Shoe factories spray glue on soles and uppers by hand, which is slow, uneven and unhealthy. A specialist maker of gluing equipment wants a six-axis robot arm that hangs over the conveyor and carries an automatic spray valve. Dealers install and look after it with ordinary tools. It sells as a middle-priced machine, 300 a year.

The arm works among neighbours under a low frame. Overspray settles on everything, so joints and supply lines need protection. The glue is water-based and the area isn't an explosion zone. The tool needs glue, two air lines and a valve signal; users also want air and signals near the wrist. The arm mustn't drop when power fails. The control cabinet stands apart.

The maker assembles and tests in house and has a general machine shop. It buys from foundries, moulders, sheet-metal, turning, plating, rubber and electronics firms, and from drive and pneumatics dealers.

| Need | Target or limit |
|---|---|
| Payload at the tool face | 7 kg |
| Reach, base axis to wrist centre | 909 mm |
| Repeatability | ±0.1 mm |
| Travel, axes 1 to 6 | at least 300, 160, 150, 340, 210, 320° |
| Speed | axes 1–3 at least 200°/s, axes 4–6 at least 400°/s |
| Shoulder axis below mounting face | at most 240 mm |
| Width across shoulder and upper arm | at most 280 mm |
| Mass | at most 65 kg |
| Supply | 220 V; 2.6 kW of motors; air at 6 bar |
| Ceiling frame | four M12 on a 170 mm square, two 8 mm dowels 240 mm apart |
| Tool face | ISO 9409-1-50-4-M6 |
| Upkeep | wearing parts changed with the arm hanging |

## Design

**1. Links and loads**

The shoulder axis J2 stands 60 mm ahead of the base axis J1. The upper arm is 420 mm long. The forearm runs 425 mm, on a line 60 mm below the elbow axis J3. Reach is 60 + 420 + √(425² + 60²) = 909 mm. The elbow offset lets J4's shaft run back under J3, clear of the cables that enter there.

The worst load is 7 kg with the arm stretched level. The tool face is 102 mm beyond the wrist centre, so the payload alone gives 7 × 9.81 × 0.95 = 65 N m at J2 and 7 × 9.81 × 0.53 = 36 N m at J3. The links' own weight raises these to an estimated 207 and 77 N m, still to be measured.

**2. Keeping the shoulder close to the ceiling**

An upright J1 motor over its reducer is simplest. But there are only 77 mm between the reducer's seat and the mounting face, and a 750 W motor is 125 mm long. J2 would drop by at least 48 mm, from 213 to 261 mm, and the motor would block the way for cables. So it hangs in a box behind the base and drives a hollow reducer by belt. The price is that the upper arm can reach that box.

**3. Keeping the arm narrow**

J2's output, reducer, adapter and motor stack to 25 + 20 + 14 + 138 = 197 mm. Beside a 160 mm hub that makes 357 mm. We run the stack through the hub, from the inner face of the near shoulder cheek to just under the far cover, and the whole shoulder is 250 mm wide over its covers.

J2, J3 and J5 are forks. The reducer's crossed roller bearing locates the link on one side. A slim ball bearing supports the other. Its outer ring has 0.5 mm of end room and finds its place before its retaining compound sets, so the two don't fight. That second side is a hollow trunnion: 112 mm bore at J2 for motor and harness, 58 mm at J3 for the harness.

**4. Getting glue and air to the tool**

Hoses strapped outside would collect glue and catch on neighbours. Ours run inside, through guide tubes of 31 mm bore at J1, 25 mm at J4 and 16 mm at J6. The lines fill about half of each bore, so they can twist.

This decides the wrist. A motor on the J6 axis would stand where the hoses pass. Both wrist motors therefore lie across the forearm. J6 is driven by belt to a shaft on the J5 axis, then by a mitre pinion to a gear round the guide tube. Turning J5 also turns J6, which the controller corrects. Gear play of 0.1 mm at 24 mm radius, divided by the 50:1 reducer, is 0.008 mm at 100 mm from the axis.

The wrist body is the gears' grease case. Lip seals on the guide tube and on the pinion shaft keep grease off hoses and belt.

**5. Drives**

All reducers are strain-wave units, chosen for low play; those of J1, J4 and J6 are hollow for the lines. Every motor has a brake and an absolute encoder. Joint torque is motor torque through the belt (97 %), less reducer drag, times ratio and 85 %, capped by what the reducer bears.

| Axis | Motor | Ratio: belt × reducer | Holding need, N m | Rated / peak, N m | Speed |
|---|---|---|---|---|---|
| J1 | 750 W | 44/34 × 80 | none | 153 / 395 | 270°/s |
| J2 | 1 kW | direct × 120 | 207 | 281 / 459 | 240°/s |
| J3 | 400 W | 40/30 × 100 | 77 | 98 / 204 | 250°/s |
| J4 | 200 W | 36/20 × 50 | 7 | 23 / 118 | 450°/s |
| J5 | 100 W | 32/18 × 50 | 7 | 19 / 39 | 450°/s |
| J6 | 150 W | 32/18 × 50 | 7, load 100 mm off axis | 23 / 44 | 450°/s |

J4 and J5 need 7 × 9.81 × 0.102 = 7 N m, before the wrist's own weight. J6's motor turns fastest, when J5 runs too: (75 × 50 + 75) × 32/18 = 6,800 rpm, under its 7,000.

J2's peak passes through twelve M5 screws on a 72 mm circle: 459 / 0.036 / 12 = 1.06 kN each. At a friction of 0.15 that takes 7.1 kN of preload, or 500 N/mm² in the thread, so these must be screws of class 12.9, which yield at about 1,100 N/mm². The model's order for them doesn't name the class yet.

**6. Stops**

J1 has one buffer on the shoulder and one steel tongue under the base, which serves both ends of 340°. A full-speed hit bends the tongue: about 12 kN over 15 mm takes 180 J, and it is then replaced. J2, J3 and J5 have polyurethane-sleeved buffers that stop a jog. A full-speed run needs more: J2 and J3 must get stops that take it, as J1 has, once its energy is worked out. J5's energy must be set against its buffers too. J2's forward one must halt the arm below the ceiling frame, and may use the 177 − 160 = 17° that J2 has to spare. J4 and J6 can turn a full circle or more, have no stops, and rely on the controller. A loose 6 mm pin zeroes each axis.

**7. Making the pieces**

- **Six links:** aluminium A356, sand-cast round cores, T6, milled and painted. Iron weighs 2.7 times as much for the same walls. Die casting can't withdraw steel cores from these closed boxes, and 300 a year wouldn't repay its tools. Typical walls are 5.5 to 6.5 mm, draft is 1.4°, and machined faces get 2 mm of stock.
- **Seven covers:** A356, sand-cast, 3.5 to 5.5 mm thick over their broad faces. They stand on milled lands, which squeeze a 1.5 mm foam gasket to 1 mm.
- **Lids, guards, clamps, motor plates:** laser-cut steel, zinc-plated. Motor plates have slots with 4 mm of travel to tighten the belts.
- **Trunnions, driven pulleys, adapters:** turned 6061, then drilled or grooved on the mill.
- **Pinion shaft:** C45 steel, with a hardened and ground track for its lip seal.
- **Tool flange:** C45, turned and blackened.
- **Connector block:** 6061, drilled as a manifold for glue and air.
- **Bought:** motors, reducers, belts, bearings, mitre gears, seals, fittings and spray valve.

**8. Cables**

One hybrid cable runs from the base socket to each motor. Four looms carry most lines up the arm, held at the belt guards and by two clamps. Earth leads run from the socket to base and shoulder, then from link to link as far as the forearm, and one bonds the tool against static. Two lithium cells are to keep the encoders counting when power is off; the model has their board, but not yet the cells and holders.

**9. Assembly**

1. On the bench, join the J1 reducer, shoulder and upper arm, with the J2 drive in its hub. The rear box would bar that motor later.
2. Bolt this group to the base from inside, into a nut ring under the reducer's flange, which the shoulder hides. Fit the J1 motor, belt and guard.
3. Add the elbow with J3, then J4 and the forearm.
4. Fit the wrist body, J5, the pinion and J6, then both wrist motors.
5. Draw in the harness, set the zeros, and close the covers.
6. Lift by two M10 eye bolts, hang the arm, and fit the tool.

With the arm hanging, the J1 belt is gauged through a plug in the base and tightened through the box's cover. To change the J2 motor, J1 is turned aside. With its motor or belt off a link has no brake and can drop. Each dealer therefore gets two round slings and a lever hoist for 250 kg, which hang the link from the ceiling frame and are pulled taut before motor or belt is loosened. Even the whole arm and its payload weigh only 57 + 7 = 64 kg.

**10. Check against the brief**

The model that follows has none of the changes asked for here and in sections 5, 6 and 8. The stops, the hoses' bellows, the cables' bends, the encoders' cells, the glue's path, the lower J2, the longer upper arm, the pricing and the buyer's answers on upkeep hold up its release.

- Payload 7 kg: holding torque met by estimate for a load centred at the tool face, with J3 tightest at 79 % of its rating. To be tested in motion.
- Reach: met, 909 mm, over 250° of J1's travel. **Missed by 18 mm** over the other 90°, where the rear box holds the upper arm 17° below level: 60 + 420 × cos 17° + 429 = 891 mm. J2 must sit up to 240 − 213 = 27 mm lower, in a taller, heavier shoulder. Whether the arm then rises 12° further has to be worked out; 60 + 420 × cos 5° + 429 = 907 mm would still be 2 mm short, so the upper arm must grow to 422 mm: 60 + 422 × cos 5° + 429 = 909 mm.
- Repeatability: to be tested.
- Power failure: every motor has a brake; its hold under full load is to be tested.
- Protection from overspray: **missed** where the hoses cross the wrist fork with only a braid round them; they need a closed bellows there, since J5 at 120° from straight stretches the gap from 103 − 45 = 58 mm to √(103² + 45² + 103 × 45) = 131 mm. Its room in the fork must still be checked. The rest is to be tested.
- Travel: J1 340°, J3 175°, J4 380° and J5 240° are met. J6 is met at 360°, held there by the hoses. **J2 is missed in part:** it has 185°, but where the arm passes under the rear box only 148° over 90° of J1's travel, and 177° over another 110°. The lower J2 must add the missing 12°. The controller also keeps all links below the mounting face.
- Speed: met by gearing, at least 240 and 450°/s.
- Shoulder axis: met, 213 mm; the lower J2 may take it to the full 240 mm, with nothing to spare. Width: met, 250 mm.
- Mass: estimated at 51.5 kg with the tool. A sum of the pieces comes nearer 57 kg. Both are under 65 kg, but without the taller shoulder, longer upper arm and new stops, so the sum must be redone with these, and the arm weighed.
- Supply: met, 2.6 kW of 200 V motors, on drives in a cabinet fed with 220 V. The M5 air fittings are rated at 10 bar, but flow through their 2.5 mm bores is to be tested.
- Lines: met in number. One glue hose, two air hoses and a valve cable reach the tool; two air hoses and two signal cables reach a plate 203 mm behind the wrist centre. The glue also passes M5 brass fittings and the bare aluminium block: whether it attacks them, and flows well enough through 2.5 mm, must be settled with its maker.
- Ceiling frame: met, with four 13.5 mm holes for M12 on a 170 mm square and two 8 mm dowel holes 240 mm apart. Tool face: met, with four M6 on a 50 mm circle, a 63 mm spigot and a 6 mm dowel.
- Upkeep: **missed for the J1 belt, J1's buffer and cable bush, and the cables and hoses that run up the arm.** The belt rings the harness, the buffer sits between base and shoulder, and the bush sits and the lines are tied down under the base's lid, against the ceiling, so the arm comes down to change any of them. Questions to the buyer: may the arm come down for the buffer? Can the ceiling frame be open above the lid, for belt, bush and lines, or may the arm come down for these too? The opening would pass 120 − 109 = 11 mm from the middle of each M12 bolt, so the frame's strength there must be checked first. The J4 belt can be changed in place once the harness is drawn back.
- Cost: not costed; the pieces must be priced for 300 a year before release.

Weak spots, which we accept but for the open hoses, the cables' bends and the gap under the connector block:

- The hoses cross the open wrist fork, about 58 mm with the wrist straight, and are wearing parts.
- Cables bend at only about three diameters and twist with the joints, while moving cables usually need 7.5 diameters or more. The bends must be widened, or cables found that are rated for them; then their life is to be tested.
- The J2 motor's cable has an estimated 18 mm in hand at the forward stop, so its length is set before the clamps are tightened.
- The shoulder covers pass 3 mm under the connector block, which could catch fingers at the fittings; the lower J2 must open this to 25 mm, the least gap for fingers in ISO 13854.
- Some output pilots are only 1.5 mm deep.
- The shoulder's thick root and beam are hard to feed in casting, so the first castings are radiographed.
- Solvent glue in an explosion zone is ruled out.

design.py (build123d, millimetres) builds the pieces and their assembly, and ends with product, the parts list, where each made piece names the folder of its shop programs. Its other words: bodies: what moves as one, the first standing still; joins: how the copies of a body hold; joints: a tree, each at 0 in the pose drawn; stops: copies that meet at the end of a range; couples: gears, screws, belts and cables; cables: drawn only; order: each copy with the way it comes from, and how far; show: about six seconds of the product at work; stands: false if it is held, hung or bolted down; mounted: what a wall, door or bench holds; yearly: how many are made in a year; spec: the ratings, loads, sizes and flows of such a product; drives: what moves each axis; tools: tool points with their payload. Part 1 of 4:

FILE: design.py
"""Six-axis spray robot, 7 kg, 909 mm, hung from the ceiling."""

import math
from collections import namedtuple
from contextlib import contextmanager
from functools import cache

from build123d import *


# ---- Skeleton and pose
CEILING, MOUNT = 1112.2, 8  # mounting face above the nozzle; it lies over the flange, on a ring and six feet
J2_DROP, J2_AHEAD = 205, 60  # from the middle of the flange's top
UPPER_ARM, ELBOW_OFFSET, FOREARM = 420, 60, 425
UPPER_LEAN, FOREARM_DIP = 5, 20  # degrees back from plumb, degrees under level
RANGES = {"J1": [-260, 80], "J2": [-70, 115], "J3": [-105, 70], "J4": [-190, 190], "J5": [-50, 190], "J6": [-360, 360]}
# The controller narrows J2's range within these stretches of J1, where the upper arm passes under the rear box; it keeps all links under the mounting face, and J6 within half a turn each way with this hosed tool
J2_UNDER_BOX = [([-260, -220], [-70, 78]), ([-150, -40], [-62, 115]), ([30, 80], [-70, 78])]

# ---- Foundry and workshop
STOCK = 2  # on cast faces that are machined
DRAFT = 0.025  # 1.4 degrees
PRINT = 18  # length of core prints
COVER_WALL, LAND = 3.5, 6.5  # the land is the rim that a gasket lies on
FOAM, GASKET = 1.5, 1  # a gasket as cut, and as squeezed when the cover stands on the lands round its screws
LEAD = 0.5  # lead-in chamfers
SLIP, LOOSE, TIGHT = 0.04, 0.16, 0.02  # play of a spigot in its bore and of a guard ring; interference of a bearing's ring, half as much on the small ones
FLOAT = 0.5  # end play of a support bearing's outer ring: the reducer's own bearing locates the link, and the pressed one the pinion shaft
PITCH = {3: 0.5, 4: 0.7, 5: 0.8, 6: 1, 8: 1.25, 10: 1.5, 12: 1.5}  # M12 is the fine thread of the grease plugs
TAP_DRILL = {3: 2.5, 4: 3.3, 5: 4.2, 6: 5, 8: 6.8, 10: 8.5, 12: 10.5}
CLEAR = {3: 3.4, 4: 4.5, 5: 5.5, 6: 6.6}
HEAD = {3: (5.5, 2.5), 4: (7, 3), 5: (8.5, 4), 6: (10, 5), 8: (13, 6)}  # ISO 4762: head, key
NOTCH = 10  # the covers' screws are sunk in milled notches that run out so far
LID, PLATE = 2, 5  # steel sheet of lids, and of motor plates
PIN = 6  # each axis is zeroed with a loose pin of this size, in reamed holes or grooves across its joint
BUFFER, J1_BUFFER = (14, 11, 8, 12), (16, 11, 10, 15)  # stop pins in a polyurethane sleeve: across, high, stud, its length
GREASE_PLUG, PLUG_HEAD = 12, (17, 3)  # DIN 908
OVAL, OVAL_RIM, OVAL_WALL = (24, 12), 4.5, 3  # window for the belt gauge; the recess round it, in which a blade gets under the plug's lip; the wall that the plug grips

Servo = namedtuple("Servo", "watts torque frame pilot pcd screw shaft shaft_length key key_length flange length grams end_screw", defaults=[0])
SERVO_1000 = Servo(1000, 3.18, 80, 70, 90, 6, 19, 35, 6, 22, 8, 138, 3300, 5)
SERVO_750 = Servo(750, 2.39, 80, 70, 90, 6, 19, 35, 6, 22, 8, 125, 2900)
SERVO_400 = Servo(400, 1.27, 60, 50, 70, 5, 14, 30, 5, 16, 7, 118, 1600)
SERVO_200 = Servo(200, 0.64, 60, 50, 70, 5, 14, 30, 5, 16, 7, 98, 1200)
SERVO_150 = Servo(150, 0.48, 40, 30, 46, 4, 8, 25, 3, 14, 5, 112, 750)
SERVO_100 = Servo(100, 0.32, 40, 30, 46, 4, 8, 25, 3, 14, 5, 100, 650)  # such motors are sold with a 3 mm key in their 8 mm shaft
SERVO_PILOT, SERVO_CAP = 3, 24  # height of the pilot, length of the encoder's cap

# Strain-wave units: z = 0 is the flange's lower face, the output looks up, the input down. mean, peak: the torques that it bears; drag: what its input takes with no load.
# J5 has a closed unit of the flat series, with that series' torques; the others are of the high-torque series. The closed units' screw circles are estimates
Unit = namedtuple("Unit", "kind ratio mean peak drag flange thick pcd screw body depth top low bore shaft out out_pcd out_screw out_count hub hub_pcd hub_screw grams")
J1_UNIT = Unit("high-torque hollow unit 32", 80, 217, 395, 0.74, 147, 11, 132, 5, 115, 32.5, 25, 39.5, 36, 44, 97, 72, 5, 12, 54, 45, 4, 4360)
J2_UNIT = J1_UNIT._replace(kind="high-torque unit 32 for a 19 mm motor shaft", ratio=120, mean=281, peak=459, drag=0.2, depth=20, bore=0, hub=0, grams=3200)
J3_UNIT = Unit("high-torque hollow unit 25", 100, 140, 204, 0.48, 115, 9, 102, 4, 90, 27.5, 21, 33.5, 29, 35, 76, 57, 4, 12, 42, 35.5, 3, 2100)
J4_UNIT = J3_UNIT._replace(ratio=50, mean=72, peak=127, drag=0.56)
J5_UNIT = Unit("flat unit 20 with a solid input", 50, 24, 39, 0.1, 84, 6, 77, 3, 70, 10, 17, 16, 0, 24, 54, 40, 3, 12, 32, 25.5, 3, 750)
J6_UNIT = Unit("high-torque hollow unit 17", 50, 34, 44, 0.27, 84, 7, 74, 3, 64, 28.5, 20, 35.5, 19, 24, 54, 40, 3, 8, 32, 25.5, 3, 1000)
UNIT_SCREWS, HUB_SCREWS, OUTPUT_PROUD = 12, 6, 3
PILOT = 1.5  # depth to which an output or trunnion enters its link
J2_CENTRING, J2_REAR_PCD, ADAPTER_THICK = 26, 100, 14  # bore in the output; screws and thickness of the motor's adapter
J2_SHAFT_END, J2_HUB_FLOOR = SERVO_1000.shaft_length - ADAPTER_THICK - J2_UNIT.depth, 4  # an end screw draws the floor of the wave generator's hub against the shaft
ADAPTER_RING, MOTOR_RING, CAP_RING, FLANGE_RING = (82, 2), (SERVO_1000.pilot, 1.5), (J2_CENTRING, 2), (29, 1.5)  # O-rings: bore, cord
BELT_YIELD, MESH_YIELD = 0.97, 0.85  # of a belt, and of a reducer once its drag is taken off

# Belt stages, HTD 5M. rise: from the reducer's input face to the belt's middle; reach: from the motor's face to it.
Stage = namedtuple("Stage", "servo unit small large teeth width rise reach")
J1_BELT = Stage(SERVO_750, J1_UNIT, 34, 44, 136, 15, 3, 26.5)
J3_BELT = Stage(SERVO_400, J3_UNIT, 30, 40, 132, 9, 3, 21)
J4_BELT = Stage(SERVO_200, J4_UNIT, 20, 36, 60, 9, 159, 21)
J5_BELT = Stage(SERVO_100, J5_UNIT, 18, 32, 92, 9, 1.5, 19)
J6_BELT = Stage(SERVO_150, J6_UNIT, 18, 32, 112, 9, 1.5, 19)
BELT_PITCH, BELT_LAND, BELT_BACK, GROOVE, GROOVE_DEPTH, TOOTH_TIP = 5, 0.57, 1.2, 3.2, 2.2, 0.5
PULLEY_HUB, PULLEY_RIM, PULLEY_WEB = 6, 1, 4
MITRE_MODULE, MITRE_TEETH, MITRE_FACE = 2, 24, 8
MITRE_SHIM = (12, 18, 0.5)  # DIN 988, behind the pinion; picked at assembly for 0.05 to 0.1 of backlash

Bearing = namedtuple("Bearing", "bore outside width")
J2_BEARING, J3_BEARING, J5_BEARING = Bearing(130, 146, 8), Bearing(100, 116, 8), Bearing(70, 86, 8)
J4_BEARING, PINION_BEARING = Bearing(50, 65, 7), Bearing(12, 24, 6)
J1_TUBE, J4_TUBE, J6_TUBE = (34, 1.5, 85.5), (28, 1.5, 236), (18, 1, 140.5)  # guide tubes: outside, wall, length. Each is glued at one end, and turns in a bush at the other
J1_TUBE_FLANGE, J4_COLLAR = (50, 3), (34, 42, 12)  # across and thick; spigot, flange and depth of the tube's seat
BUSH_SEAT, BUSH_LIP, BUSH_WALL, BUSH_PLAY, BUSH_GRIP, MOUTH = 4.5, 4, 4, 0.15, 0.1, 3  # the bushes, and the radius that the cables bend over
J6_BUSH, J6_SEAL = (24, 3, 4), 3  # in the tool flange: bore, shoulder and length of the bush; width of the lip seal before it
J4_SLEEVE, SLEEVE_BOSS, J6_TUBE_TOP = (55, 1.5, 135), (72, 16), 45  # round the J4 hollow shaft; its boss in the elbow; the J6 tube's end over the wrist centre

# The belt guards' posts: male-female hexagon standoffs
POST_M = 4  # both threads, major diameter
POST_PITCH = 0.7  # thread pitch
J1_POST, J4_POST = 40, 30  # length of the hexagon, the height that it gives
POST_STUD = 8  # stud length
POST_AF = 7  # width across flats
POST_DEPTH = 8  # female thread depth

# Outlines are taut lines round circles (x, z, radius), anticlockwise; a negative radius is a hollow.

# ---- Base: origin in the middle of the flange's top, rear box toward +y
FLANGE_D, FLANGE_T, BASE_D, BASE_DEPTH, BASE_ROOM = 285, 20, 204, 80, 194
BOLT_SQUARE, BOLT_HOLE, BASE_DOWELS = 170, 13.5, [(-120, 0), (120, 0)]  # four M12 and two 8 mm dowels
MOUNT_RING, FOOT_R = 228, 13
EYE_BOLT, EYE_ANGLES = (10, 19), (15, 165)  # threads in the flange's rim for two swivel eye bolts, in line with the weight
J1_SEAT, BASE_FLOOR, DECK = -69, -57, -53
# J1's stop: a buffer on the shoulder meets a steel tongue under the base, 1 degree past either end of the range.
# The tongue yields at about 12 kN, so 15 mm of bending take the 180 J of a run at full speed, reach and load; it is then replaced
STOP_R, STOP_ROOM, TONGUE_T, TONGUE_SCREWS = 87, 193, 10, [(0, 140), (0, 163)]
TONGUE = [(0, 79, 4), (5.5, 120, 6.5), (5.5, 167, 6.5), (-5.5, 167, 6.5), (-5.5, 120, 6.5)]
TONGUE_PAD, TONGUE_GRIP = (-20, 20, 118, 180), 8  # the pad that holds its shank, and how deep
J1_ZERO, J1_PIN = -90, (80, 150)  # J1's angle when zeroed; radius and angle of the hole in the shoulder
GUARD_POSTS, GUARD_SEAT, GUARD_T = [(85, -13), (48, 74), (-40, 78), (-85, -13)], -56, 1.5  # guard between J1 belt and harness
GUARD = [(0, 0, 50), (*GUARD_POSTS[0], 6), (106, 70, -51), (42, 200, 6), (-22, 200, 6), (-96, 74, -50), (*GUARD_POSTS[3], 6)]
GUARD_TIES = [(-24, 62), (26, 62), (-18, -39), (24, -35)]  # the looms are tied down between these holes
BOX_LEFT, BOX_RIGHT, BOX_FRONT, BOX_REAR, BOX_DEPTH, BOX_WALL = -54, 114, 189, 296, 181, 6.5  # rear box, open below
BOX_SCREWS = [(x, y) for x in (BOX_LEFT + 14, BOX_RIGHT - 14) for y in (BOX_FRONT + 14, BOX_REAR - 14)]
TAIL_RIGHT, J1_MOTOR_ANGLE = 66, 87  # the belt's duct and its lid
TAIL = [(BOX_LEFT + 20, 40, 20), (TAIL_RIGHT - 20, 40, 20), (TAIL_RIGHT + 30, 150, -30), (BOX_RIGHT - 20, BOX_FRONT + 20, 20), (BOX_RIGHT - 20, BOX_REAR - 20, 20), (BOX_LEFT + 20, BOX_REAR - 20, 20)]
LID_SUNK, LID_OUTLINE = 4.5, [(0, 0, 109), (TAIL_RIGHT + 15, 95, -15), *TAIL[2:], (BOX_LEFT - 15, 105, -15)]
LID_SCREWS = [(-73, -73), (73, -73), (-103, 0), (103, 0), (-46, 160), (60, 140), (107, 212), (100, 287), (-40, 287)]
PANEL_AT, PANEL_SIZE, PANEL_WINDOW = (111, 242, -118), (72, 112), (52, 92)  # battery panel on the box's right side
PANEL_SCREWS = [(y, z) for y in (-31, 31) for z in (-42, 42)]
BOARD, BOARD_HOLES, STANDOFF = (46, 86, 1.6), [(x, y) for x in (-19, 19) for y in (-39, 39)], 8
BOARD_PLUG, CELL_X, CELL_Y = (0, 32), 9, 20  # on the battery board: the encoders' plug, and the cells' plus poles
INLET_AT, INLET_SIZE, INLET_CUT = (72, 294, -118), (43, 113), (36, 84)  # size B16 multipole housing on the box's back
INLET_SCREWS, EARTH_AT = [(x, z) for x in (-16, 16) for z in (-51.5, 51.5)], (-36, 40)
EARTH_STUD, LUG, LOCK_WASHER = (85, 209), (15, 0.8), (5.3, 10, 0.6)  # earth point on the deck; its lug's length and sheet; DIN 6797
BLOCK_AT, BLOCK_SIZE = (12, -113, -43), (80, 70, 30)  # connector block: middle of its back; width, height, depth. The shoulder's cast covers swing by under it
BLOCK_SCREWS = [(x, z) for x in (-35, 35) for z in (-16, 30)]
BLOCK_SOCKETS, SOCKET_CUT, SOCKET_PITCH = [(3, 24), (3, 5)], (27, 11), 33.3  # D-sub 15
BLOCK_PORTS = [(-1, 20), (-1, 7), (-1, -6), (1, 13.5), (1, 0.5)]  # side and height: glue and two tool airs, then two user airs
BACK_PORT, BLOCK_WINDOW = 23, (8.5, 60, 43)  # each port is drilled through to one in the back; middle, width and height of the base's window behind
BLOCK_SLOT = (3, -31, 36, 4, 2)  # middle, length, width and depth

# ---- Shoulder: origin on J2
CHEEK = [(0, 0, 84), (16, 108, 16), (-122, 110, 14), (66, 114, 200)]
CHEEK_IN, CHEEK_FLOOR, CHEEK_RIM, SHOULDER_HALF = 82, 88, 105, 125  # widths
SHOULDER_TOP, DRUM_D, DRUM_BOTTOM, DRUM_BOTTOM_D, DRUM_MOUTH = 123, 200, 85, 164, 88
SHOULDER_SCREWS = [(-117, 51), (-59, -51), (37, -68.5), (76.5, 14), (36, 95)]
ZERO_LUG = (-63, -66, 8)  # in this pose the pin goes through it into the upper arm, and sets the zero of J2
J2_LUG = [(55, 84, 10), (26, 87, 16), (38, 58, 16)]  # on the far cheek: J2's forward stop
SHOULDER_FACET = (262, 236, 297, 10)  # centre and radius of the crease, depth 33 further out
J1_GRIP, J2_PAD, J2_BEARING_AT, CAP_BORE = 8, 12, 88, 60
DRUM_LID_D, DRUM_LID_PCD, DRUM_WAY = 108, 98, (0, 22, 30)  # lid under the J1 output; the mouth's bulge toward the harness's tunnel
DRUM_RIBS, RIB, DRUM_WEB = [-90, -60, -30, 0, 30, 150, 180, 210, 240], 9, (-62, 76, 10)  # ribs in the drum; the web from its rim to the cheeks
BEAM, CHEEK_ROOT = (-46, 76), (-118, 14, 62, 100)  # the beam from drum to cheeks; the near cheek's thick root: from, to, foot, face

# ---- Upper arm: origin on J2, x toward J3
HUB_R, HUB_HALF, HUB_FAR_WALL = 80, 80, 68
NECK = [(0, 0, HUB_R), (190, -22, 64), (125, 168, -121)]
NECK_CROWN, NECK_SLOPE = 1.5, 20.4  # the neck swells toward its parting; the slope of its flat front
NECK_PAD, NECK_TAPS = (36, 1.5, 30), [(-6, 0), (6, 0)]  # a round pad on that flat: across, high, along; its threads take a hose clip
ARM = [(181, -22, 72), (305, 311, 400), (UPPER_ARM, 0, 70), (265, 550, -500)]
ARM_FLOOR, ARM_RIM, ARM_HALF, ARM_WALL, ARM_CROWN = 79, 95, 114, 6, 5  # widths
ARM_CROTCH, ARM_GAP, J3_BOSS_R, J3_BOSS_IN, J3_BEARING_AT = 245, 74, 64, 46, 50  # the fork
ARM_SCREWS = [(116, -22), (184, -87.5), (178, 43.5), (422, -63.5), (414, 63.5), (484, 1)]
ARM_TAPS = [(242, -72), (237, -16)]  # for the user's hose clips
CLIP_SEAT = (11, 0.5)  # the spot face round each
ARM_FACET = (128, 884, 880, 7)
# Stops, 3 to 4 degrees past the ranges. J2: the near buffer meets the cheek's back, the far one its lug.
# J3: the elbow's buffer meets a lug in the fork, and a buffer in the fork meets the elbow's ear
J2_BACK_STOP, J2_FRONT_STOP, J3_BACK_STOP = (118, -75), (92, 40), (362.5, 46.5)
J3_LUG, J3_LUG_FACE = [(UPPER_ARM + 64, 30, 6), (UPPER_ARM + 45, 30, 10)], 63
SLING_AT = (124, 37)  # a screw keeps the thread for the transport bracket clean
J3_MOTOR_ANGLE = 185

# ---- Elbow: origin on J4 under J3, x along J4
BARREL_R, BARREL_HALF, BARREL_CORNER, ELBOW_WALL = 74, 72, 44, 5.5
ELBOW_REAR, ELBOW_FRONT, SEAM = -76, 113.5, 115
HUMP = [(-124, 12, 31), (54, 12, 31), (44, 104, 36), (-125, 98, 17)]
HUMP_HALF, HUMP_WALL, BULKHEAD = 44, 9, 10  # width and walls
SCOOP = [(42, (0, ELBOW_OFFSET, 66)), (74, (12, 44, 81))]  # the recess round the upper arm, at two widths
ELBOW_SCREWS = [(-64, 22), (64, 22), (-53, -53), (53, -53), (-35.5, 113.5), (35.5, 113.5)]  # y and z
ELBOW_BUFFER, DRAIN_AT, BREATHER_AT = (-60, -51, 5), (75, -14), (-129, 119)
ELBOW_PIN, ELBOW_EAR = (-68, 17), (-65.5, 25, 60)  # J3 is zeroed with the forearm parallel to the upper arm
J3_MOUTH = 68
J4_POSTS, J4_TIES = [(-42, 0), (18, -38), (18, 38)], [(-22, -17), (6, -27)]  # z and y on the guard between J4 belt and harness
J4_GUARD = [(*J4_POSTS[0], 6), (-6, -10, 23), (*J4_POSTS[1], 6), (10, 0, 24), (*J4_POSTS[2], 6), (-6, 10, 23)]

# ---- Forearm: the elbow's origin
def both_sides(half):
    """The whole outline from its lower half, which ends on the axis."""
    return half + [(x, -z, r) for x, z, r in half[-2::-1]]


FORE_RIM = both_sides([(100, -49, 16), (250, 335, 400), (FOREARM, 0, 53)])
FORE_COVER = both_sides([(131, -36.5, 15), (185, -5, 60), (250, 335, 400), (FOREARM, 0, 53)])
FORE_ROOM, FORE_LEDGE, FORE_GAP, FORE_RIM_Y, FORE_HALF, FORE_WALL = 45, 51, 58, 65, 81.5, 5.5  # widths
FORE_CROWN, FORE_FLARE = 9, 0.12  # the section swells by the crown toward its middle, and flares from the barrel's at the seam
FORE_ROOT, FORE_CROTCH, CROTCH_HOLE, J5_BOSS_R, J5_BOSS_IN, J5_BEARING_AT = 125.5, 322, 68, 48, 39, 42  # the fork
FORE_SCREWS = [(122, 0), (FOREARM + 47.5, 0)] + [(x, s * z) for x, z in ((134, 46.5), (245, 59.5), (336, 54), (429, 47)) for s in (-1, 1)]
BELT_WAY = (355, 100, 60, 1.5)  # under each wrist belt: middle, length, width, depth
FORE_EARS, EAR_R = [(470, -35.5), (470, 35.5)], 6.5  # the pin goes through a far ear into the wrist's collar and sets the zero of J5
J5_STOPS, J5_STOP_SEAT = [(370, -17), (370, 17)], 48  # buffers in the near cheek, which the collar meets
FORE_TAPS, OVAL_AT, OVAL_SUNK = [(297, -32), (328, -32)], 362, 5
SWOOSH, SWOOSH_STEP = [(105, -38, 20), (212, 122, 161), (80, 260, 20)], 2
USER_AT, USER_SIZE, USER_SEAT = 222, (164, 32), 70  # plate under the forearm
USER_PORTS, USER_SOCKETS = [-66 + 14 * k for k in range(6)], [30, 58]
USER_SCREWS = [(x, y) for x in (-78, 78) for y in (-11, 11)]
SOCKET_FLANGE, SOCKET_SCREWS = (25, 2), [(x, y) for x in (-9, 9) for y in (-9, 9)]

# ---- Wrist and tool: origin in the wrist centre, flange toward -z
WRIST_R, WRIST_HALF, WRIST_WALL, J5_MOUTH = 40, 37, 29, 52  # between the cheeks
COLLAR_D, COLLAR_TOP, COLLAR_END, J6_SEAT = 112, 50, 62, 65
RING_D, RING_END, RING_PCD, RING_SCREWS, RING_BORE = 112, 83, 102, 12, 90
TOOL_D, FLANGE_RIM, FLANGE_FACE, ADAPTER_T = 90, 93, 102, 11
ISO_PCD, ISO_SPIGOT, ISO_RECESS, ISO_DEPTH, ISO_DOWEL = 50, 63, 31.5, 6, 6  # ISO 9409-1-50-4-M6
FLANGE_GRIP, ADAPTER_GRIP, J6_PIN = 10, 5, (0, -38.5)  # metal under their screws; J6's zeroing hole through both into the ring
PINION_BACK, PINION_FRONT, PINION_NOSE = 31, 20, 60
PINION_SHOULDER, PINION_RECESS = 55, 0.8  # the shaft's shoulder behind its floating bearing; it ends so far short of the pinion's face
SEAL_TRACK = (J6_TUBE[0], PINION_SHOULDER + 1, PINION_NOSE + 2)  # on the pinion shaft, which takes the same lip seal as the J6 guide tube: across, from, to
BRACKET = [(-39, -228, 4), (-22, -228, 4), (0, -205, 4), (0, -168, 4), (20, -128, -32), (-14, -115, 2), (-41, -115, 2)]
BRACKET_T, BRACKET_SCREWS = 10, [(-37.5, 0), (-19, 0)]
VALVE_AT, VALVE_TILT = (-39.5, -21, -257.5), 41  # the needle's line in the valve's front face
GLUE_PORT, PUSH_IN, ELBOW_FITTING, PORT_DEPTH, STANDOFF_SHANK = 13, 19, (24, 26), 10, 4.2
VALVE_BACK, VALVE_SIZE, VALVE_SCREWS = -30.5, (44, 32, 92), [(-14, 30), (-14, 50)]


# ---- Places
def side(y, x=0.0, z=0.0, out=0):
    """A place on a link's side, looking outward (or toward `out`)."""
    return Plane((x, y, z), x_dir=(1, 0, 0), z_dir=(0, out or math.copysign(1, y), 0))


def level(z, x=0.0, y=0.0, up=1):
    return Plane((x, y, z), x_dir=(1, 0, 0), z_dir=(0, 0, up))


def end(x, out, y=0.0, z=0.0):
    return Plane((x, y, z), x_dir=(0, 0, 1), z_dir=(out, 0, 0))


def sides(y, points):
    return [side(y, x, z) for x, z in points]


def spots(plane, points):
    return [Plane(plane.location * Pos(u, v)) for u, v in points]


def ring(plane, pcd, count, start=0.0):
    return spots(plane, [polar(pcd / 2, start + 360 * k / count) for k in range(count)])


def output_ring(plane, unit):
    return ring(plane, unit.out_pcd, unit.out_count, 180 / unit.out_count)


def turn(plane, degrees=0.0, flip=False):
    return Plane(plane.location * Rot(0, 0, degrees) * Rot(180 * flip, 0, 0))


def polar(r, degrees):
    return r * math.cos(math.radians(degrees)), r * math.sin(math.radians(degrees))


def pitch_radius(teeth):
    return teeth * BELT_PITCH / (2 * math.pi)


def centres(stage):
    """Distance between the pulleys, from the belt's length."""
    run, step = (stage.teeth - (stage.small + stage.large) / 2) * BELT_PITCH, pitch_radius(stage.large) - pitch_radius(stage.small)
    return (run + math.sqrt(run**2 - 8 * step**2)) / 4


def motor_face(stage, hub):
    """The motor's face, from the face of the input that it drives; x points from pulley to motor."""
    return Plane(hub.location * Pos(centres(stage), 0, stage.rise - stage.reach))


BASE = Pos(0, 0, CEILING - MOUNT)
SHOULDER = BASE * Pos(J2_AHEAD, 0, -J2_DROP)
UPPER = SHOULDER * Rot(0, 90 + UPPER_LEAN, 0)
ELBOW = UPPER * Pos(UPPER_ARM, 0, 0) * Rot(0, FOREARM_DIP - 90 - UPPER_LEAN, 0) * Pos(0, 0, -ELBOW_OFFSET)
WRIST = ELBOW * Pos(FOREARM, 0, 0) * Rot(0, -FOREARM_DIP, 0)
VALVE = Pos(*VALVE_AT) * Rot(0, VALVE_TILT, 0)

# Each reducer's place, in the link that holds its housing; the face of its input; its motor's face
J1_AT = level(J1_SEAT, up=-1)
J2_AT = side(J2_UNIT.top - CHEEK_IN)
J3_AT = side(PILOT - HUMP_HALF - J3_UNIT.top, UPPER_ARM, out=1)
J4_AT = end(SEAM + PILOT - J4_UNIT.top, 1)
J5_AT = side(PILOT - WRIST_HALF - J5_UNIT.top, FOREARM, out=1)
J6_AT = level(-J6_SEAT, up=-1)
J1_HUB = turn(J1_AT.offset(-J1_UNIT.low), -J1_MOTOR_ANGLE, flip=True)
J3_HUB = turn(J3_AT.offset(-J3_UNIT.low), -J3_MOTOR_ANGLE, flip=True)
J4_HUB = turn(J4_AT.offset(-J4_UNIT.low), flip=True)
J5_HUB = turn(J5_AT.offset(-J5_UNIT.low), 180, flip=True)
PINION_FLANGE = -J5_HUB.origin.Y
J6_HUB = turn(side(PINION_FLANGE, FOREARM), 180)
J1_MOTOR, J3_MOTOR, J4_MOTOR = motor_face(J1_BELT, J1_HUB), motor_face(J3_BELT, J3_HUB), motor_face(J4_BELT, J4_HUB)
J5_MOTOR, J6_MOTOR = motor_face(J5_BELT, J5_HUB), motor_face(J6_BELT, J6_HUB)
J2_MOTOR_AT = J2_AT.origin.Y + J2_UNIT.depth + ADAPTER_THICK
J1_OUT = J2_DROP + J1_SEAT - J1_UNIT.top  # in the shoulder
J6_OUT = J6_SEAT + J6_UNIT.top

# Motor plates: thickness, screw, slots
J1_PLATE = (6, 5, [(x, y) for x in (-20, 20) for y in (-47, 47)])
J3_PLATE = (PLATE, 5, [(x, y) for x in (-16, 16) for y in (-40, 40)])
J4_PLATE = (PLATE, 5, [(-41, -35), (-41, 35)])
WRIST_PLATE = (PLATE, 4, [(x, y) for x in (-10, 10) for y in (-29, 29)])
SLOT_TRAVEL = 4
J1_PLATE_GRIP, NUT_BAR = 14, 12  # J1's plate is clamped from below, through the deck into two nut bars of this width
J1_PLATE_OUTLINE = [(-34, -34, 8), (-22, -47, 7), (22, -47, 7), (34, -34, 8), (34, 34, 8), (22, 47, 7), (-22, 47, 7), (-34, 34, 8)]
J4_PLATE_OUTLINE = [(-43, -35, 8), (24, -26, 6), (24, 26, 6), (-43, 35, 8), (-centres(J4_BELT), 0, -33)]

# Trunnions: bore, screw circle, screw
J2_TRUNNION, J3_TRUNNION, J5_TRUNNION = (112, 121, 4), (58, 84, 4), (21, 61, 3)
TRUNNION_SCREWS, TRUNNION_LIP = 6, 2

# Harness clamps
CLAMP_SPAN, CLAMP_WIDTH, CLAMP_ARCH, CLAMP_T = 68, 12, (50, 17), 1.5
SHOULDER_CLAMP, ARM_CLAMP = side(CHEEK_FLOOR + 10, -70, 80), turn(side(ARM_FLOOR + 6, 290, -17), 90)
CLAMP_FEET = [(-CLAMP_SPAN / 2, 0), (CLAMP_SPAN / 2, 0)]

EARTH, SHOULDER_EARTH, ARM_EARTH = turn(level(DECK, *EARTH_STUD), 90), turn(side(CHEEK_FLOOR + 13, 5, 100), 120), turn(side(ARM_FLOOR + 6, 252, 14), 120)
ELBOW_EARTH, FORE_EARTH, TOOL_EARTH = turn(end(ELBOW_REAR, -1, -14, -54), -95), turn(side(-FORE_LEDGE, 208, -36), 180), turn(side(BRACKET_T / 2, -28, -160), -80)
LUG_SPREAD = 60  # between two lugs under one screw
J1_STOP, J1_PIN_HOLE = spots(level(SHOULDER_TOP, -J2_AHEAD), [(STOP_R, 0), polar(*J1_PIN)])
J2_STOPS, J3_STOP, SLING = [side(-HUB_HALF, *J2_BACK_STOP), side(HUB_HALF, *J2_FRONT_STOP)], side(ARM_GAP, *J3_BACK_STOP, out=-1), side(-HUB_HALF, *SLING_AT)
J2_PIN_HOLE = side(-HUB_HALF, *polar(math.hypot(*ZERO_LUG[:2]), UPPER_LEAN - math.degrees(math.atan(ZERO_LUG[0] / ZERO_LUG[1]))))
J3_PIN_HOLE = side(-ARM_FLOOR, UPPER_ARM + ELBOW_PIN[0], ELBOW_PIN[1] - ELBOW_OFFSET)
NECK_PAD_AT = Plane(Rot(0, NECK_SLOPE, 0) * level(HUB_R + NECK_CROWN + NECK_PAD[1], NECK_PAD[2]).location)
BASE_BOLTS = [(x, y) for x in (-BOLT_SQUARE / 2, BOLT_SQUARE / 2) for y in (-BOLT_SQUARE / 2, BOLT_SQUARE / 2)]
J1_GAUGE, WRIST_FILLER = turn(level(DECK + STOCK - OVAL_WALL, 38, 150, up=-1), 90), end(WRIST_R - 1.5, 1, z=-8)
J1_PLATE_HEADS = [turn(p, flip=True) for p in spots(J1_MOTOR.offset(-J1_PLATE_GRIP), J1_PLATE[2])]
PANEL = Plane(PANEL_AT, x_dir=(0, 1, 0), z_dir=(1, 0, 0))
INLET = side(INLET_AT[1], INLET_AT[0], INLET_AT[2])
VALVE_HOLES = [Plane(VALVE * side(VALVE_SIZE[1] / 2, x, z).location) for x, z in VALVE_SCREWS]
AIR_PORTS, PILOT_SCREWS = [level(VALVE_SIZE[2], -21, y) for y in (-8, 8)], [end(VALVE_BACK, -1, y, 54) for y in (-5, 5)]
PILOT_GLAND = level(108, VALVE_BACK - 43)
BLOCK = side(BLOCK_AT[1], BLOCK_AT[0], BLOCK_AT[2])
USER = level(-USER_SEAT, USER_AT, up=-1)
BREATHER, DRAIN, ELBOW_STOP = level(BREATHER_AT[1], BREATHER_AT[0]), level(1 - BARREL_R, *DRAIN_AT, up=-1), side(*ELBOW_BUFFER)


# ---- Smooth bodies
def corners(circles):
    """For each circle of an outline: itself, the next one, and the start and sweep of its arc."""
    pairs = list(zip(circles, circles[1:] + circles[:1]))
    normals = [math.atan2(b[1] - a[1], b[0] - a[0]) - math.acos((a[2] - b[2]) / math.dist(a[:2], b[:2])) for a, b in pairs]
    return [(c, d, a, (b - a) % math.tau if c[2] > 0 else -((a - b) % math.tau)) for (c, d), a, b in zip(pairs, normals[-1:] + normals, normals)]


def outline(circles, y=0.0):
    """The taut line round the circles, in the plane at y."""
    on = lambda c, t: (c[0] + c[2] * math.cos(t), y, c[1] + c[2] * math.sin(t))
    return Wire([e for c, d, a, sweep in corners(circles) for e in (Edge.make_three_point_arc(on(c, a), on(c, a + sweep / 2), on(c, a + sweep)), Edge.make_line(on(c, a + sweep), on(d, a + sweep)))])


def flat(circles):
    """The same outline as a face in x and y."""
    return Face(outline(circles).rotate(Axis.X, -90))


def grown(circles, by):
    return [(x, z, r + by) for x, z, r in circles]


def oblong(x0, x1, z0, z1, r):
    return [(x0 + r, z0 + r, r), (x1 - r, z0 + r, r), (x1 - r, z1 - r, r), (x0 + r, z1 - r, r)]


def centred(w, h, r):
    return oblong(-w / 2, w / 2, -h / 2, h / 2, r)


def oval(by=0.0):
    """The belt gauge's window, grown."""
    return [(s * (OVAL[0] - OVAL[1]) / 2, 0, OVAL[1] / 2 + by) for s in (-1, 1)]


def eased(points, place):
    """Edges through points (u, v), with a radius at each that has a third number; `place` puts them in space."""
    edges, last = [], Vector(points[0][:2])
    for a, b, c in zip(points, points[1:], points[2:] + [None]):
        corner = Vector(b[:2])
        if len(b) < 3:
            edges.append(Edge.make_line(place(last), place(corner)))
            last = corner
            continue
        p, q = (Vector(a[:2]) - corner).normalized(), (Vector(c[:2]) - corner).normalized()
        half = math.radians(p.get_angle(q)) / 2
        start, stop = corner + p * (b[2] / math.tan(half)), corner + q * (b[2] / math.tan(half))
        edges += [Edge.make_line(place(last), place(start)), Edge.make_three_point_arc(place(start), place(corner + (p + q).normalized() * (b[2] / math.sin(half) - b[2])), place(stop))]
        last = stop
    return edges


def spun(points, plane=Plane.XY):
    """The section (radius, height) turned about the plane's normal."""
    return plane.location * Solid.revolve(Face(Wire(eased([*points, points[0]], lambda v: (v.X, 0, v.Y)))), 360, Axis.Z)


def swept(circles, profile):
    """The body that an edge profile (outward from the outline, y) encloses when it is led round the outline."""
    if len(circles) == 1:
        x, z, r = circles[0]
        return spun([(0, profile[0][1]), *((r + p[0], *p[1:]) for p in profile), (0, profile[-1][1])], side(0, x, z, out=1))
    faces = [Face(outline(grown(circles, g), y)) for g, y in (profile[0], profile[-1])]
    for (x, z, r), (x1, z1, r1), a, sweep in corners(circles):
        at = lambda t: eased(profile, lambda v: (x + (r + v.X) * math.cos(t), v.Y, z + (r + v.X) * math.sin(t)))
        b = a + sweep
        faces += [Face.revolve(e, abs(math.degrees(sweep)), Axis((x, 0, z), (0, -sweep, 0))) for e in at(a)]
        faces += [Face.extrude(e, (x1 - x + (r1 - r) * math.cos(b), 0, z1 - z + (r1 - r) * math.sin(b))) for e in at(b)]
    return Solid(Shell(faces))


def tapered(circles, y0, y1):
    """A drafted prism: the outline at y0, narrowing toward y1."""
    return swept(circles, [(0, y0), (-DRAFT * abs(y1 - y0), y1)])


def crowned(circles, profile):
    """A body alike on both sides of the parting at y = 0, where the profile starts."""
    return swept(circles, [(g, -y, *r) for g, y, *r in profile[:0:-1]] + profile)


def drafted(circles, half, edge=0):
    """The outline at y = 0, drafted to both sides, with a radius on its edges."""
    lean = -DRAFT * half
    return crowned(circles, [(0, 0), (lean, half, edge), (lean - edge - 0.3, half)] if edge else [(0, 0), (lean, half)])


def peg(plane, d, low, high):
    return Solid.make_cylinder(d / 2, high - low, plane.offset(low))


def prism(plane, circles, low, high):
    return plane.offset(low).location * Solid.extrude(flat(circles), (0, 0, high - low))


def joined(*shapes):
    return Compound(shapes[0].solids()) + list(shapes[1:])


# ---- Machined features. Each cuts the part that is being built, and is noted for the programs.
FEATURES = []


def feature(kind, tools, **sizes):
    FEATURES.append(dict(kind=kind, **sizes))
    add(tools, mode=Mode.SUBTRACT)


def seat_for(d):
    """The bore for a spigot or a glued ring: bored up to 100, milled with twice the play beyond."""
    return d + SLIP * (2 if d > 100 else 1)


def faced(what, plane, w, h):
    """A flat face: all that stands above the plane within w by h goes."""
    feature("face", [Solid.make_box(w, h, 6, Plane(plane.location * Pos(-w / 2, -h / 2)))], what=what, plane=plane, w=w, h=h)


def rim_faced(plane, w, h, edge, screws, m):
    """A cover's rim along `edge`: faced, then sunk for the gasket but for a round land at each screw."""
    lands = [Plane(p.origin, plane.x_dir, plane.z_dir) for p in screws]
    faced("rim", plane, w, h)
    feature("lands", [prism(plane, centred(w, h, 1), -GASKET, 1) - [peg(p, 2 * m, -GASKET, 1) for p in lands]], what="seat of the gasket", planes=lands, edge=edge, d=2 * m, depth=GASKET)


def bored(what, plane, d, depth, cored=0, fit=False, above=0):
    """A round seat or recess. cored: the hole that is there before; above: metal over the plane. A fit has a lead-in."""
    mouth = [(d / 2, -LEAD), (d / 2 + LEAD, 0), (d / 2 + LEAD, 0.01), (0, 0.01)] if fit and not above else [(d / 2, above), (0, above)]
    feature("bore", [spun([(0, -depth), (d / 2, -depth), *mouth], plane)], what=what, plane=plane, d=d, depth=depth, cored=cored, fit=fit, above=above)


def back_faced(what, plane, d, bore):
    """A face that looks away from the spindle, reached through a bore."""
    feature("back", [peg(plane, d, -STOCK - 1, 0)], what=what, plane=plane, d=d, bore=bore)


def pocketed(what, plane, circles, depth, above=0, band=0):
    """band: there is metal only so far in from the outline."""
    feature("pocket", [prism(plane, circles, -depth, above)], what=what, plane=plane, circles=circles, depth=depth, above=above, band=band)


def gauge_window(floor, sunk):
    pocketed("recess of the oval plug", floor, oval(OVAL_RIM), 0, sunk + 1)
    pocketed("window for the belt gauge", floor, oval(), OVAL_WALL + 1)


def gland(o_ring):
    """Diameter and depth of the recess in which a face squeezes an O-ring by a fifth."""
    bore, cord = o_ring
    return bore + 2.7 * cord, 0.8 * cord


def drilled(what, planes, d, depth, through=True, ream=False):
    tip = 0 if through else 0.18 * d
    tool = spun([(0, -depth - tip), (d / 2, -depth), (d / 2, 0), (0, 0)])
    feature("drill", [p.location * tool for p in planes], what=what, planes=planes, d=d, depth=depth, through=through, ream=ream)


def spot_faced(what, planes, d, above):
    """Seats of screw heads on the planes, sunk through `above` of metal."""
    feature("spot", [peg(p, d, 0, above) for p in planes], what=what, planes=planes, d=d, above=above)


def notched(what, planes, d, above):
    """Seats of screw heads in an edge, which open along each plane's x."""
    feature("notch", [prism(p, [(0, 0, d / 2), (NOTCH, 0, d / 2)], 0, above) for p in planes], what=what, planes=planes, d=d, above=above)


def tapped(what, planes, m, depth, through=False):
    core, deep = TAP_DRILL[m], depth + 2 * PITCH[m]
    bottom = [(0, -depth)] if through else [(0, -deep - 0.18 * core), (core / 2, -deep), (core / 2, -depth)]
    tool = spun([*bottom, (m / 2, -depth), (m / 2, 0), (0, 0)])
    feature("tap", [p.location * tool for p in planes], what=what, planes=planes, m=m, depth=depth, through=through)


def turned(start, outside, inside=(), mouths=(0, 0)):
    """A turned blank along z from `start`: lists of (diameter, z where it ends). Outer corners are chamfered; `mouths` are radii at the bore's two ends."""
    steps = lambda rows: [p for (d, z), z0 in zip(rows, [start] + [z for _, z in rows]) for p in ((d / 2, z0), (d / 2, z))]
    bore = steps(inside or [(0, outside[-1][1])])
    corners, rounded = steps(outside) + bore[::-1], {p: r for p, r in zip((bore[0], bore[-1]), mouths) if r}
    section = []
    for a, b, c in zip(corners[-1:] + corners, corners, corners[1:] + corners[:1]):
        convex = (b[0] - a[0]) * (c[1] - b[1]) - (b[1] - a[1]) * (c[0] - b[0]) > 0
        if convex and b[0] and b not in rounded and min(math.dist(a, b), math.dist(b, c)) > 2.5 * LEAD:
            section += [tuple(q + (p - q) * LEAD / math.dist(n, b) for p, q in zip(n, b)) for n in (a, c)]
        else:
            section.append(b)
    FEATURES.append(dict(kind="turn", section=section, rounded=rounded))
    with BuildSketch(Plane.XZ) as half:
        Polygon(*section, align=None)
        for corner, r in rounded.items():
            fillet(half.vertices().sort_by_distance(corner)[0], r)
    revolve(half.sketch, Axis.Z)


def groove(teeth):
    """One groove of a 5M pulley, on +x: a round floor, flanks that open 7 degrees a side, and rounded tips."""
    r, half = pitch_radius(teeth) - BELT_LAND, GROOVE / 2 + TOOTH_TIP + 0.02
    tip = math.sqrt((r + 0.03 - TOOTH_TIP) ** 2 - half**2)
    out = 1 + (GROOVE / 2 + TOOTH_TIP + 0.42) / (r - TOOTH_TIP)
    flank = [(tip, -half, -TOOTH_TIP), (tip * out, -half * out, GROOVE / 2 + 0.4)]
    return [(r - GROOVE_DEPTH + GROOVE / 2, 0, GROOVE / 2), *flank, *((x, -y, radius) for x, y, radius in flank[::-1])]


def toothed(teeth, low, high):
    """The grooves of a wide pulley are cut from both its faces."""
    faces = [level(high), level(low, up=-1)][: 1 + (high - low > 15)]
    depth = (high - low) / len(faces) + 0.5 * (len(faces) - 1)
    for face in faces:
        tool = prism(face, groove(teeth), -depth, 0)
        feature("teeth", [Rot(0, 0, 360 * k / teeth) * tool for k in range(teeth)], what=f"{teeth} grooves, HTD 5M", plane=face, teeth=teeth, circles=groove(teeth), depth=depth)


def cut_out(face, thickness):
    """A blank from sheet, on z = 0."""
    FEATURES.append(dict(kind="sheet", face=face, thickness=thickness))
    extrude(face, thickness, dir=(0, 0, 1))


def pulley_d(teeth):
    return round(2 * (pitch_radius(teeth) - BELT_LAND), 2)


# ---- Link castings. Each *_mould gives the skin, the core's prints and the core; make_* machines what they leave.
def upright(shape):
    """Stands a body that was lofted along y on z: its outline then lies in x and y, and y runs down."""
    return shape.rotate(Axis.X, -90)


def bay(circles, floor, rim, s):
    """The room under a side cover, running on as a core print."""
    return tapered(grown(circles, -LAND + DRAFT * (rim - floor)), s * floor, s * (rim + STOCK + PRINT))


def rim_bosses(points, floor, rim, s, d=13):
    return [peg(p, d, floor - rim - 1, STOCK) for p in sides(s * rim, points)]


@cache
def base_mould():
    r, body, top = FLANGE_D / 2, BASE_D / 2, MOUNT + STOCK
    bell = spun([(0, 0), (r, 0), (r - 0.6, -FLANGE_T, 5), (body + 5, -FLANGE_T, 4), (body, -BASE_DEPTH, 4), (0, -BASE_DEPTH)])
    lean, bottom = -DRAFT * (8 - DECK), BOX_DEPTH + STOCK
    tail = swept(TAIL, [(-DRAFT * top, -top), (0, 0), (lean, 8 - DECK, 6), (lean - 6.3, 8 - DECK)])
    pads = [tapered(oblong(BLOCK_AT[0] - 40, BLOCK_AT[0] + 40, BLOCK_AT[1] - STOCK - 1, -80, 4), 10, 67),
            tapered(oblong(BOX_RIGHT - 20, BOX_RIGHT + 3.5, PANEL_AT[1] - 41, PANEL_AT[1] + 41, 6), 0, 176),
            tapered(oblong(INLET_AT[0] - 46, INLET_AT[0] + 25, BOX_REAR - 20, BOX_REAR + 4, 6), 0, 176),
            tapered(oblong(*TONGUE_PAD, 5), -DECK, TONGUE_GRIP - J1_SEAT)]
    feet = [tapered(c, 0, -top) for c in ([(0, 0, MOUNT_RING / 2)], *([(0.8 * x, 0.8 * y, FOOT_R + 4), (x, y, FOOT_R)] for x, y in BASE_BOLTS + BASE_DOWELS))]
    skin = joined(bell, *map(upright, [tail, tapered(BOX, 0, bottom), *pads, *feet]))
    mouth = [[(0, 0, BASE_ROOM / 2)], grown(TAIL, -BOX_WALL)]
    well = oblong(BOX_LEFT + 8, BOX_RIGHT - 8, BOX_FRONT + BOX_WALL, BOX_REAR - BOX_WALL, 13)
    prints = [*(upright(tapered(c, -top, -top - PRINT)) for c in mouth), upright(tapered([(0, 0, STOP_ROOM / 2 - STOCK)], -J1_SEAT + STOCK, BASE_DEPTH + PRINT)),
              upright(tapered(grown(well, -DRAFT * (bottom + DECK - 7)), bottom, bottom + PRINT))]
    room = joined(upright(tapered(mouth[0], -top, -BASE_FLOOR)), upright(tapered(mouth[1], -top, -DECK - STOCK)))
    room -= [*(peg(p, 14, DECK - 5, top) for p in spots(level(0), LID_SCREWS)), *(peg(p, 12, -5, STOCK) for p in spots(level(GUARD_SEAT), GUARD_POSTS))]
    under = upright(tapered(well, 7 - DECK, bottom)) - [*(peg(p, 13, -J1_PLATE_GRIP, STOCK) for p in J1_PLATE_HEADS), *(peg(p, 13, 0, 17) for p in spots(level(-bottom), BOX_SCREWS))]
    windows = [prism(J1_MOTOR, centred(86, 83, 5), -20, 5), prism(level(DECK, 87, 250), centred(32, 56, 10), -20, 5), peg(J1_AT, J1_UNIT.body - 2 * STOCK, -20, 5),
               prism(spots(BLOCK, [(0, BLOCK_WINDOW[0])])[0], centred(*BLOCK_WINDOW[1:], 8), -30, 5) & skin]
    return skin, prints, joined(room, under, *windows, *prints)


def from_below(z, points):
    return [level(z, x, y, up=-1) for x, y in points]


def j1_screws(z, retaining=False):
    """Ten screws hold the J1 reducer in the base. The other two keep its nut ring on it beforehand, and their heads clock it in the base."""
    return [p for k, p in enumerate(ring(level(z), J1_UNIT.pcd, UNIT_SCREWS)) if (k in (3, 8)) == retaining]


BOX, J1_HEADS = oblong(BOX_LEFT, BOX_RIGHT, BOX_FRONT, BOX_REAR, 20), j1_screws(BASE_FLOOR - 3)

def make_base():
    skin, _, core = base_mould()
    top, posts = level(MOUNT), spots(level(GUARD_SEAT), GUARD_POSTS)
    with BuildPart() as base:
        add(skin)
        add(core, mode=Mode.SUBTRACT)
        faced("mounting face", level(MOUNT, 0, 78), FLANGE_D + 10, FLANGE_D + 170)
        pocketed("rebate of the lid", top, grown(LID_OUTLINE, 1), LID_SUNK, band=20)
        pocketed("seat of the motor plate", J1_MOTOR, grown(J1_PLATE_OUTLINE, 2.2), 0, STOCK + 1)
        drilled("holes for M12 bolts", spots(top, BASE_BOLTS), BOLT_HOLE, MOUNT + FLANGE_T)
        drilled("dowel holes", spots(top, BASE_DOWELS), 8, 12, through=False, ream=True)
        tapped("lid", spots(top.offset(-LID_SUNK), LID_SCREWS), 4, 8)
        drilled("motor plate", spots(J1_MOTOR, J1_PLATE[2]), 5.8, J1_PLATE_GRIP + STOCK)
        pocketed("bare seat of the earth lugs", EARTH, [(0, 0, 8.5), (LUG[0], 0, 8.5), (*polar(LUG[0], LUG_SPREAD), 8.5)], 0, STOCK + 1)
        tapped("earth lugs", [EARTH], 5, 8, through=True)
        spot_faced("seats of the reducer's screws", J1_HEADS, 11, 5)
        drilled("J1 reducer", J1_HEADS, 5.8, J1_HEADS[0].origin.Z - J1_SEAT)
        drilled("heads of the nut ring's screws", j1_screws(BASE_FLOOR, True), 9, BASE_FLOOR - J1_SEAT)
        spot_faced("seats of the guard's posts", posts, 14, STOCK + 1)
        tapped("guard's posts", posts, 4, POST_STUD + 1.5)
        faced("rim of the box", level(-BOX_DEPTH, (BOX_LEFT + BOX_RIGHT) / 2, (BOX_FRONT + BOX_REAR) / 2, up=-1), BOX_RIGHT - BOX_LEFT, BOX_REAR - BOX_FRONT)
        tapped("box's cover", from_below(-BOX_DEPTH, BOX_SCREWS), 4, 8)
        spot_faced("seats of the motor plate's screws", J1_PLATE_HEADS, 14, STOCK + 1)
        bored("seat of the J1 reducer, and way of the stop", J1_AT, STOP_ROOM, 0, cored=J1_UNIT.body - 2 * STOCK, above=BASE_DEPTH + J1_SEAT)
        bored("bore of the J1 reducer", J1_AT, seat_for(J1_UNIT.body), BASE_FLOOR - J1_SEAT + 1, cored=J1_UNIT.body - 2 * STOCK, fit=True)
        pocketed("seat of the stop tongue", turn(J1_AT, 180), grown(TONGUE[1:], 0.15), 0, TONGUE_GRIP + 1)
        pocketed("room for it to bend", level(J1_SEAT, 0, BASE_D / 2 - 2, up=-1), centred(44, 30, 8.5), 0, BASE_DEPTH + J1_SEAT)
        tapped("stop tongue", from_below(J1_SEAT, TONGUE_SCREWS), 5, 10)
        drilled("zeroing hole", from_below(J1_SEAT, [polar(J1_PIN[0], J1_PIN[1] + J1_ZERO)]), PIN, 7, through=False, ream=True)
        gauge_window(J1_GAUGE, 7)
        spot_faced("seats of the M12 bolts", from_below(1 - FLANGE_T, BASE_BOLTS), 24, 5)
        tapped("eye bolts", [Plane(Rot(0, 0, a) * end(FLANGE_D / 2, 1, z=-FLANGE_T / 2).location) for a in EYE_ANGLES], *EYE_BOLT)
        pocketed("notch for the connector block", level(MOUNT, BLOCK_AT[0], BLOCK_AT[1] - 18), centred(BLOCK_SIZE[0] + 9, 36, 4.5), MOUNT + FLANGE_T - 4)  # wider than the block by its round corners
        pocketed("its seat, and room for its fittings", level(5 - FLANGE_T, BLOCK_AT[0], BLOCK_AT[1] - 21, up=-1), centred(BLOCK_SIZE[0] + 2 * PUSH_IN + 18, 42, 10.5), 0, 54)
        tapped("connector block", spots(BLOCK, BLOCK_SCREWS), 4, 8)
        pocketed("seat of the panel", PANEL, centred(PANEL_SIZE[0] + 14, PANEL_SIZE[1] + 8, 8.5), 0, 7)
        pocketed("window of the panel", PANEL, centred(*PANEL_WINDOW, 7), 15)
        tapped("panel", spots(PANEL, PANEL_SCREWS), 4, 14, through=True)
        pocketed("seat of the multipole socket", spots(INLET, [(-10, 0)])[0], centred(76, INLET_SIZE[1] + 8, 8.5), 0, 7)
        pocketed("its window", INLET, centred(*INLET_CUT, 4.5), 12)
        tapped("multipole socket", spots(INLET, INLET_SCREWS), 4, 12, through=True)
        tapped("outer earth screw", spots(INLET, [EARTH_AT]), 5, 10, through=True)
    return base.part


@cache
def shoulder_mould():
    axis, top, r, low = level(0, -J2_AHEAD), SHOULDER_TOP + STOCK, DRUM_D / 2, DRUM_BOTTOM_D / 2
    cheek = swept(CHEEK, [(1.2, CHEEK_IN - 4), (0, CHEEK_RIM + STOCK)])
    lug, stop = tapered([ZERO_LUG, (-40, -62, 10), (-60, -44, 10)], 2 - CHEEK_IN, -CHEEK_FLOOR - 4), tapered(J2_LUG, CHEEK_IN - 2, CHEEK_FLOOR + 8)
    drum = spun([(0, top), (r, top), (r - 2, top - 16, 15), (low + 3, DRUM_BOTTOM, 9), (DRUM_LID_D / 2 + 4, DRUM_BOTTOM), (DRUM_LID_D / 2 + 2, DRUM_BOTTOM - STOCK), (0, DRUM_BOTTOM - STOCK)], axis)
    drum = joined(drum, prism(side(0, out=-1), oblong(BEAM[0] - J2_AHEAD, BEAM[1] - J2_AHEAD, DRUM_BOTTOM + 1, top - 1, 8), -CHEEK_IN - 3, CHEEK_IN + 3))
    drum = joined(drum, prism(axis, oblong(*DRUM_WEB[:2], -CHEEK_IN - 3, CHEEK_IN + 3, 1), top - DRUM_WEB[2], top))
    gap = drafted([(0, 0, 104), (*J2_LUG[0][:2], 18), (26, 128, 16), (-160, 128, 16), (-160, 60, 16)], CHEEK_IN + 1)
    bays = [bay(CHEEK, CHEEK_FLOOR, CHEEK_RIM, s) for s in (-1, 1)]
    plate, mouth = J1_OUT - J1_GRIP - STOCK, DRUM_MOUTH / 2
    hollow = spun([(0, DRUM_BOTTOM - 5), (mouth, DRUM_BOTTOM - 5), (mouth, DRUM_BOTTOM + 5), (low - 3, DRUM_BOTTOM + 5.5), (r - 9, top - 14), (r - 9, top - 8), (80, top - 8), (78, J1_OUT + 1), (65, J1_OUT + 1), (56, plate + 5), (mouth, plate), (0, plate)], axis)
    hollow -= [*(prism(turn(axis, a), oblong(mouth + 2, r, -RIB / 2, RIB / 2, 4), DRUM_BOTTOM, top) for a in DRUM_RIBS), peg(J1_STOP, 2.2 * J1_BUFFER[2], -30, 0), peg(J1_PIN_HOLE, 14, DRUM_BOTTOM - SHOULDER_TOP, 0)]
    cup = spun([(0, J1_OUT + STOCK), (46, J1_OUT + STOCK), (48, J1_OUT + 4), (57, J1_OUT + 4), (60, J1_OUT + 9), (73, J1_OUT + 9), (73, top + 3), (0, top + 3)], axis)
    tunnels = [tapered(oblong(-J2_AHEAD - 36, -J2_AHEAD + 36, DRUM_BOTTOM + 6.5, J1_OUT + 0.5, 7), 66, CHEEK_FLOOR + 3),
               tapered(oblong(-J2_AHEAD - 36, -J2_AHEAD + 36, J1_OUT - 12, top - 7.5, 3), 78, CHEEK_FLOOR + 3), prism(axis, [(0, 0, mouth - 1), DRUM_WAY], DRUM_BOTTOM - 5, DRUM_BOTTOM + 8)]  # to the far cheek only
    x0, x1, foot, face = CHEEK_ROOT
    root = Solid.extrude(Face(Wire.make_polygon([(x0, -y, z) for y, z in ((CHEEK_FLOOR - 1, foot - 30), (face, foot + 20), (face, top), (CHEEK_FLOOR - 1, top))])), (x1 - x0, 0, 0))
    near = bays[0] - [*rim_bosses(SHOULDER_SCREWS, CHEEK_FLOOR, CHEEK_RIM, -1), peg(side(-CHEEK_IN), 94, 0, J2_PAD + STOCK), root]
    far = bays[1] - [*rim_bosses(SHOULDER_SCREWS, CHEEK_FLOOR, CHEEK_RIM, 1), peg(side(CHEEK_IN), 160, 0, 16 + STOCK), peg(side(CHEEK_IN, -55, -55), 22, 0, 15), *(peg(p, 13, -14, STOCK) for p in [*spots(SHOULDER_CLAMP, CLAMP_FEET), SHOULDER_EARTH])]
    bores = [peg(side(-CHEEK_IN), CAP_BORE - 2 * STOCK, -5, 20), peg(side(CHEEK_IN), J2_BEARING.outside - 8, -5, 22)]
    between = gap - peg(side(-CHEEK_IN), 100, -STOCK, 2)
    skin = joined(joined(cheek, lug) - between, joined(cheek.mirror(Plane.XZ), stop) - between, drum)
    return skin, [gap, *bays], joined(hollow, cup, *tunnels, near, far, *bores), between - [drum, hollow, cup, tunnels[-1], *bores]


def make_shoulder():
    skin, _, core, _ = shoulder_mould()
    top, under = level(SHOULDER_TOP, -J2_AHEAD), level(DRUM_BOTTOM, -J2_AHEAD, up=-1)
    output, pad = level(J1_OUT, -J2_AHEAD), side(-CHEEK_IN - J2_PAD)
    with BuildPart() as shoulder:
        add(skin)
        add(core, mode=Mode.SUBTRACT)
        faced("top", top, DRUM_D + 10, 2 * CHEEK_RIM + 14)
        bored("room for the reducer's flange", top, J1_UNIT.flange + 3, 5, cored=112)
        bored("room for the reducer", output.offset(7), J1_UNIT.body + 3, 5, cored=90)
        bored("seat of the J1 output", output.offset(2), J1_UNIT.out + SLIP, 2, fit=True)
        bored("relief for the input shaft", output, J1_UNIT.shaft + 2, 2)
        bored("seat of the guide tube", output.offset(-2), J1_TUBE[0] + 0.2, J1_GRIP + 1, fit=True)
        drilled("J1 output", output_ring(output, J1_UNIT), CLEAR[5], J1_GRIP + STOCK + 1)
        buffer_thread([J1_STOP], J1_BUFFER)
        drilled("zeroing hole of J1", [J1_PIN_HOLE], PIN, SHOULDER_TOP - DRUM_BOTTOM, ream=True)
        bored("seat of the lid", under, DRUM_LID_D + 10, 0, cored=DRUM_MOUTH, above=STOCK + 1)
        bored("seat of the output's screws", under.offset(DRUM_BOTTOM - J1_OUT + J1_GRIP), 84, 0, cored=J1_TUBE[0], above=STOCK + 1)
        bored("seat of the guide tube's flange", under.offset(DRUM_BOTTOM - J1_OUT + J1_GRIP), J1_TUBE_FLANGE[0], J1_TUBE_FLANGE[1], cored=J1_TUBE[0], fit=True)
        tapped("lid", ring(under, DRUM_LID_PCD, 4, 45), 3, 7, through=True)
        for s in (-1, 1):
            faced("rim for the cover", side(s * CHEEK_RIM, -26, 20), 236, 220)
            tapped("cover", sides(s * CHEEK_RIM, SHOULDER_SCREWS), 4, 9)
        bored("seat of the centring cap", pad, 96, 0, cored=CAP_BORE - 2 * STOCK, above=STOCK + 1)
        bored("bore of the centring cap", pad, CAP_BORE, J2_PAD + STOCK + 1, cored=CAP_BORE - 2 * STOCK, fit=True)
        back_faced("seat of the J2 output", side(-CHEEK_IN), 102, CAP_BORE)
        drilled("J2 output", output_ring(pad, J2_UNIT), CLEAR[5], J2_PAD)
        drilled("zeroing hole of J2", [side(-CHEEK_FLOOR - 4, *ZERO_LUG[:2])], PIN, 10, ream=True)
        bored("way for the bearing", side(CHEEK_IN + 16 + STOCK), J2_BEARING.outside + 1.5, 0, cored=J2_BEARING.outside - 6, above=CHEEK_RIM - CHEEK_IN - 16)
        bearing_seat(side(CHEEK_IN + 16), J2_BEARING, J2_BEARING_AT, CHEEK_IN, J2_BEARING.outside + 1.5)
        spot_faced("feet of the harness clamp", spots(SHOULDER_CLAMP, CLAMP_FEET), 18, STOCK + 1)
        tapped("harness clamp", spots(SHOULDER_CLAMP, CLAMP_FEET), 4, 7)
        earth_seat(SHOULDER_EARTH)
    return shoulder.part


def buffer_thread(seats, buffer=BUFFER):
    *_, m, stud = buffer
    tapped("stop buffer", seats, m, stud + 1.6 * PITCH[m])
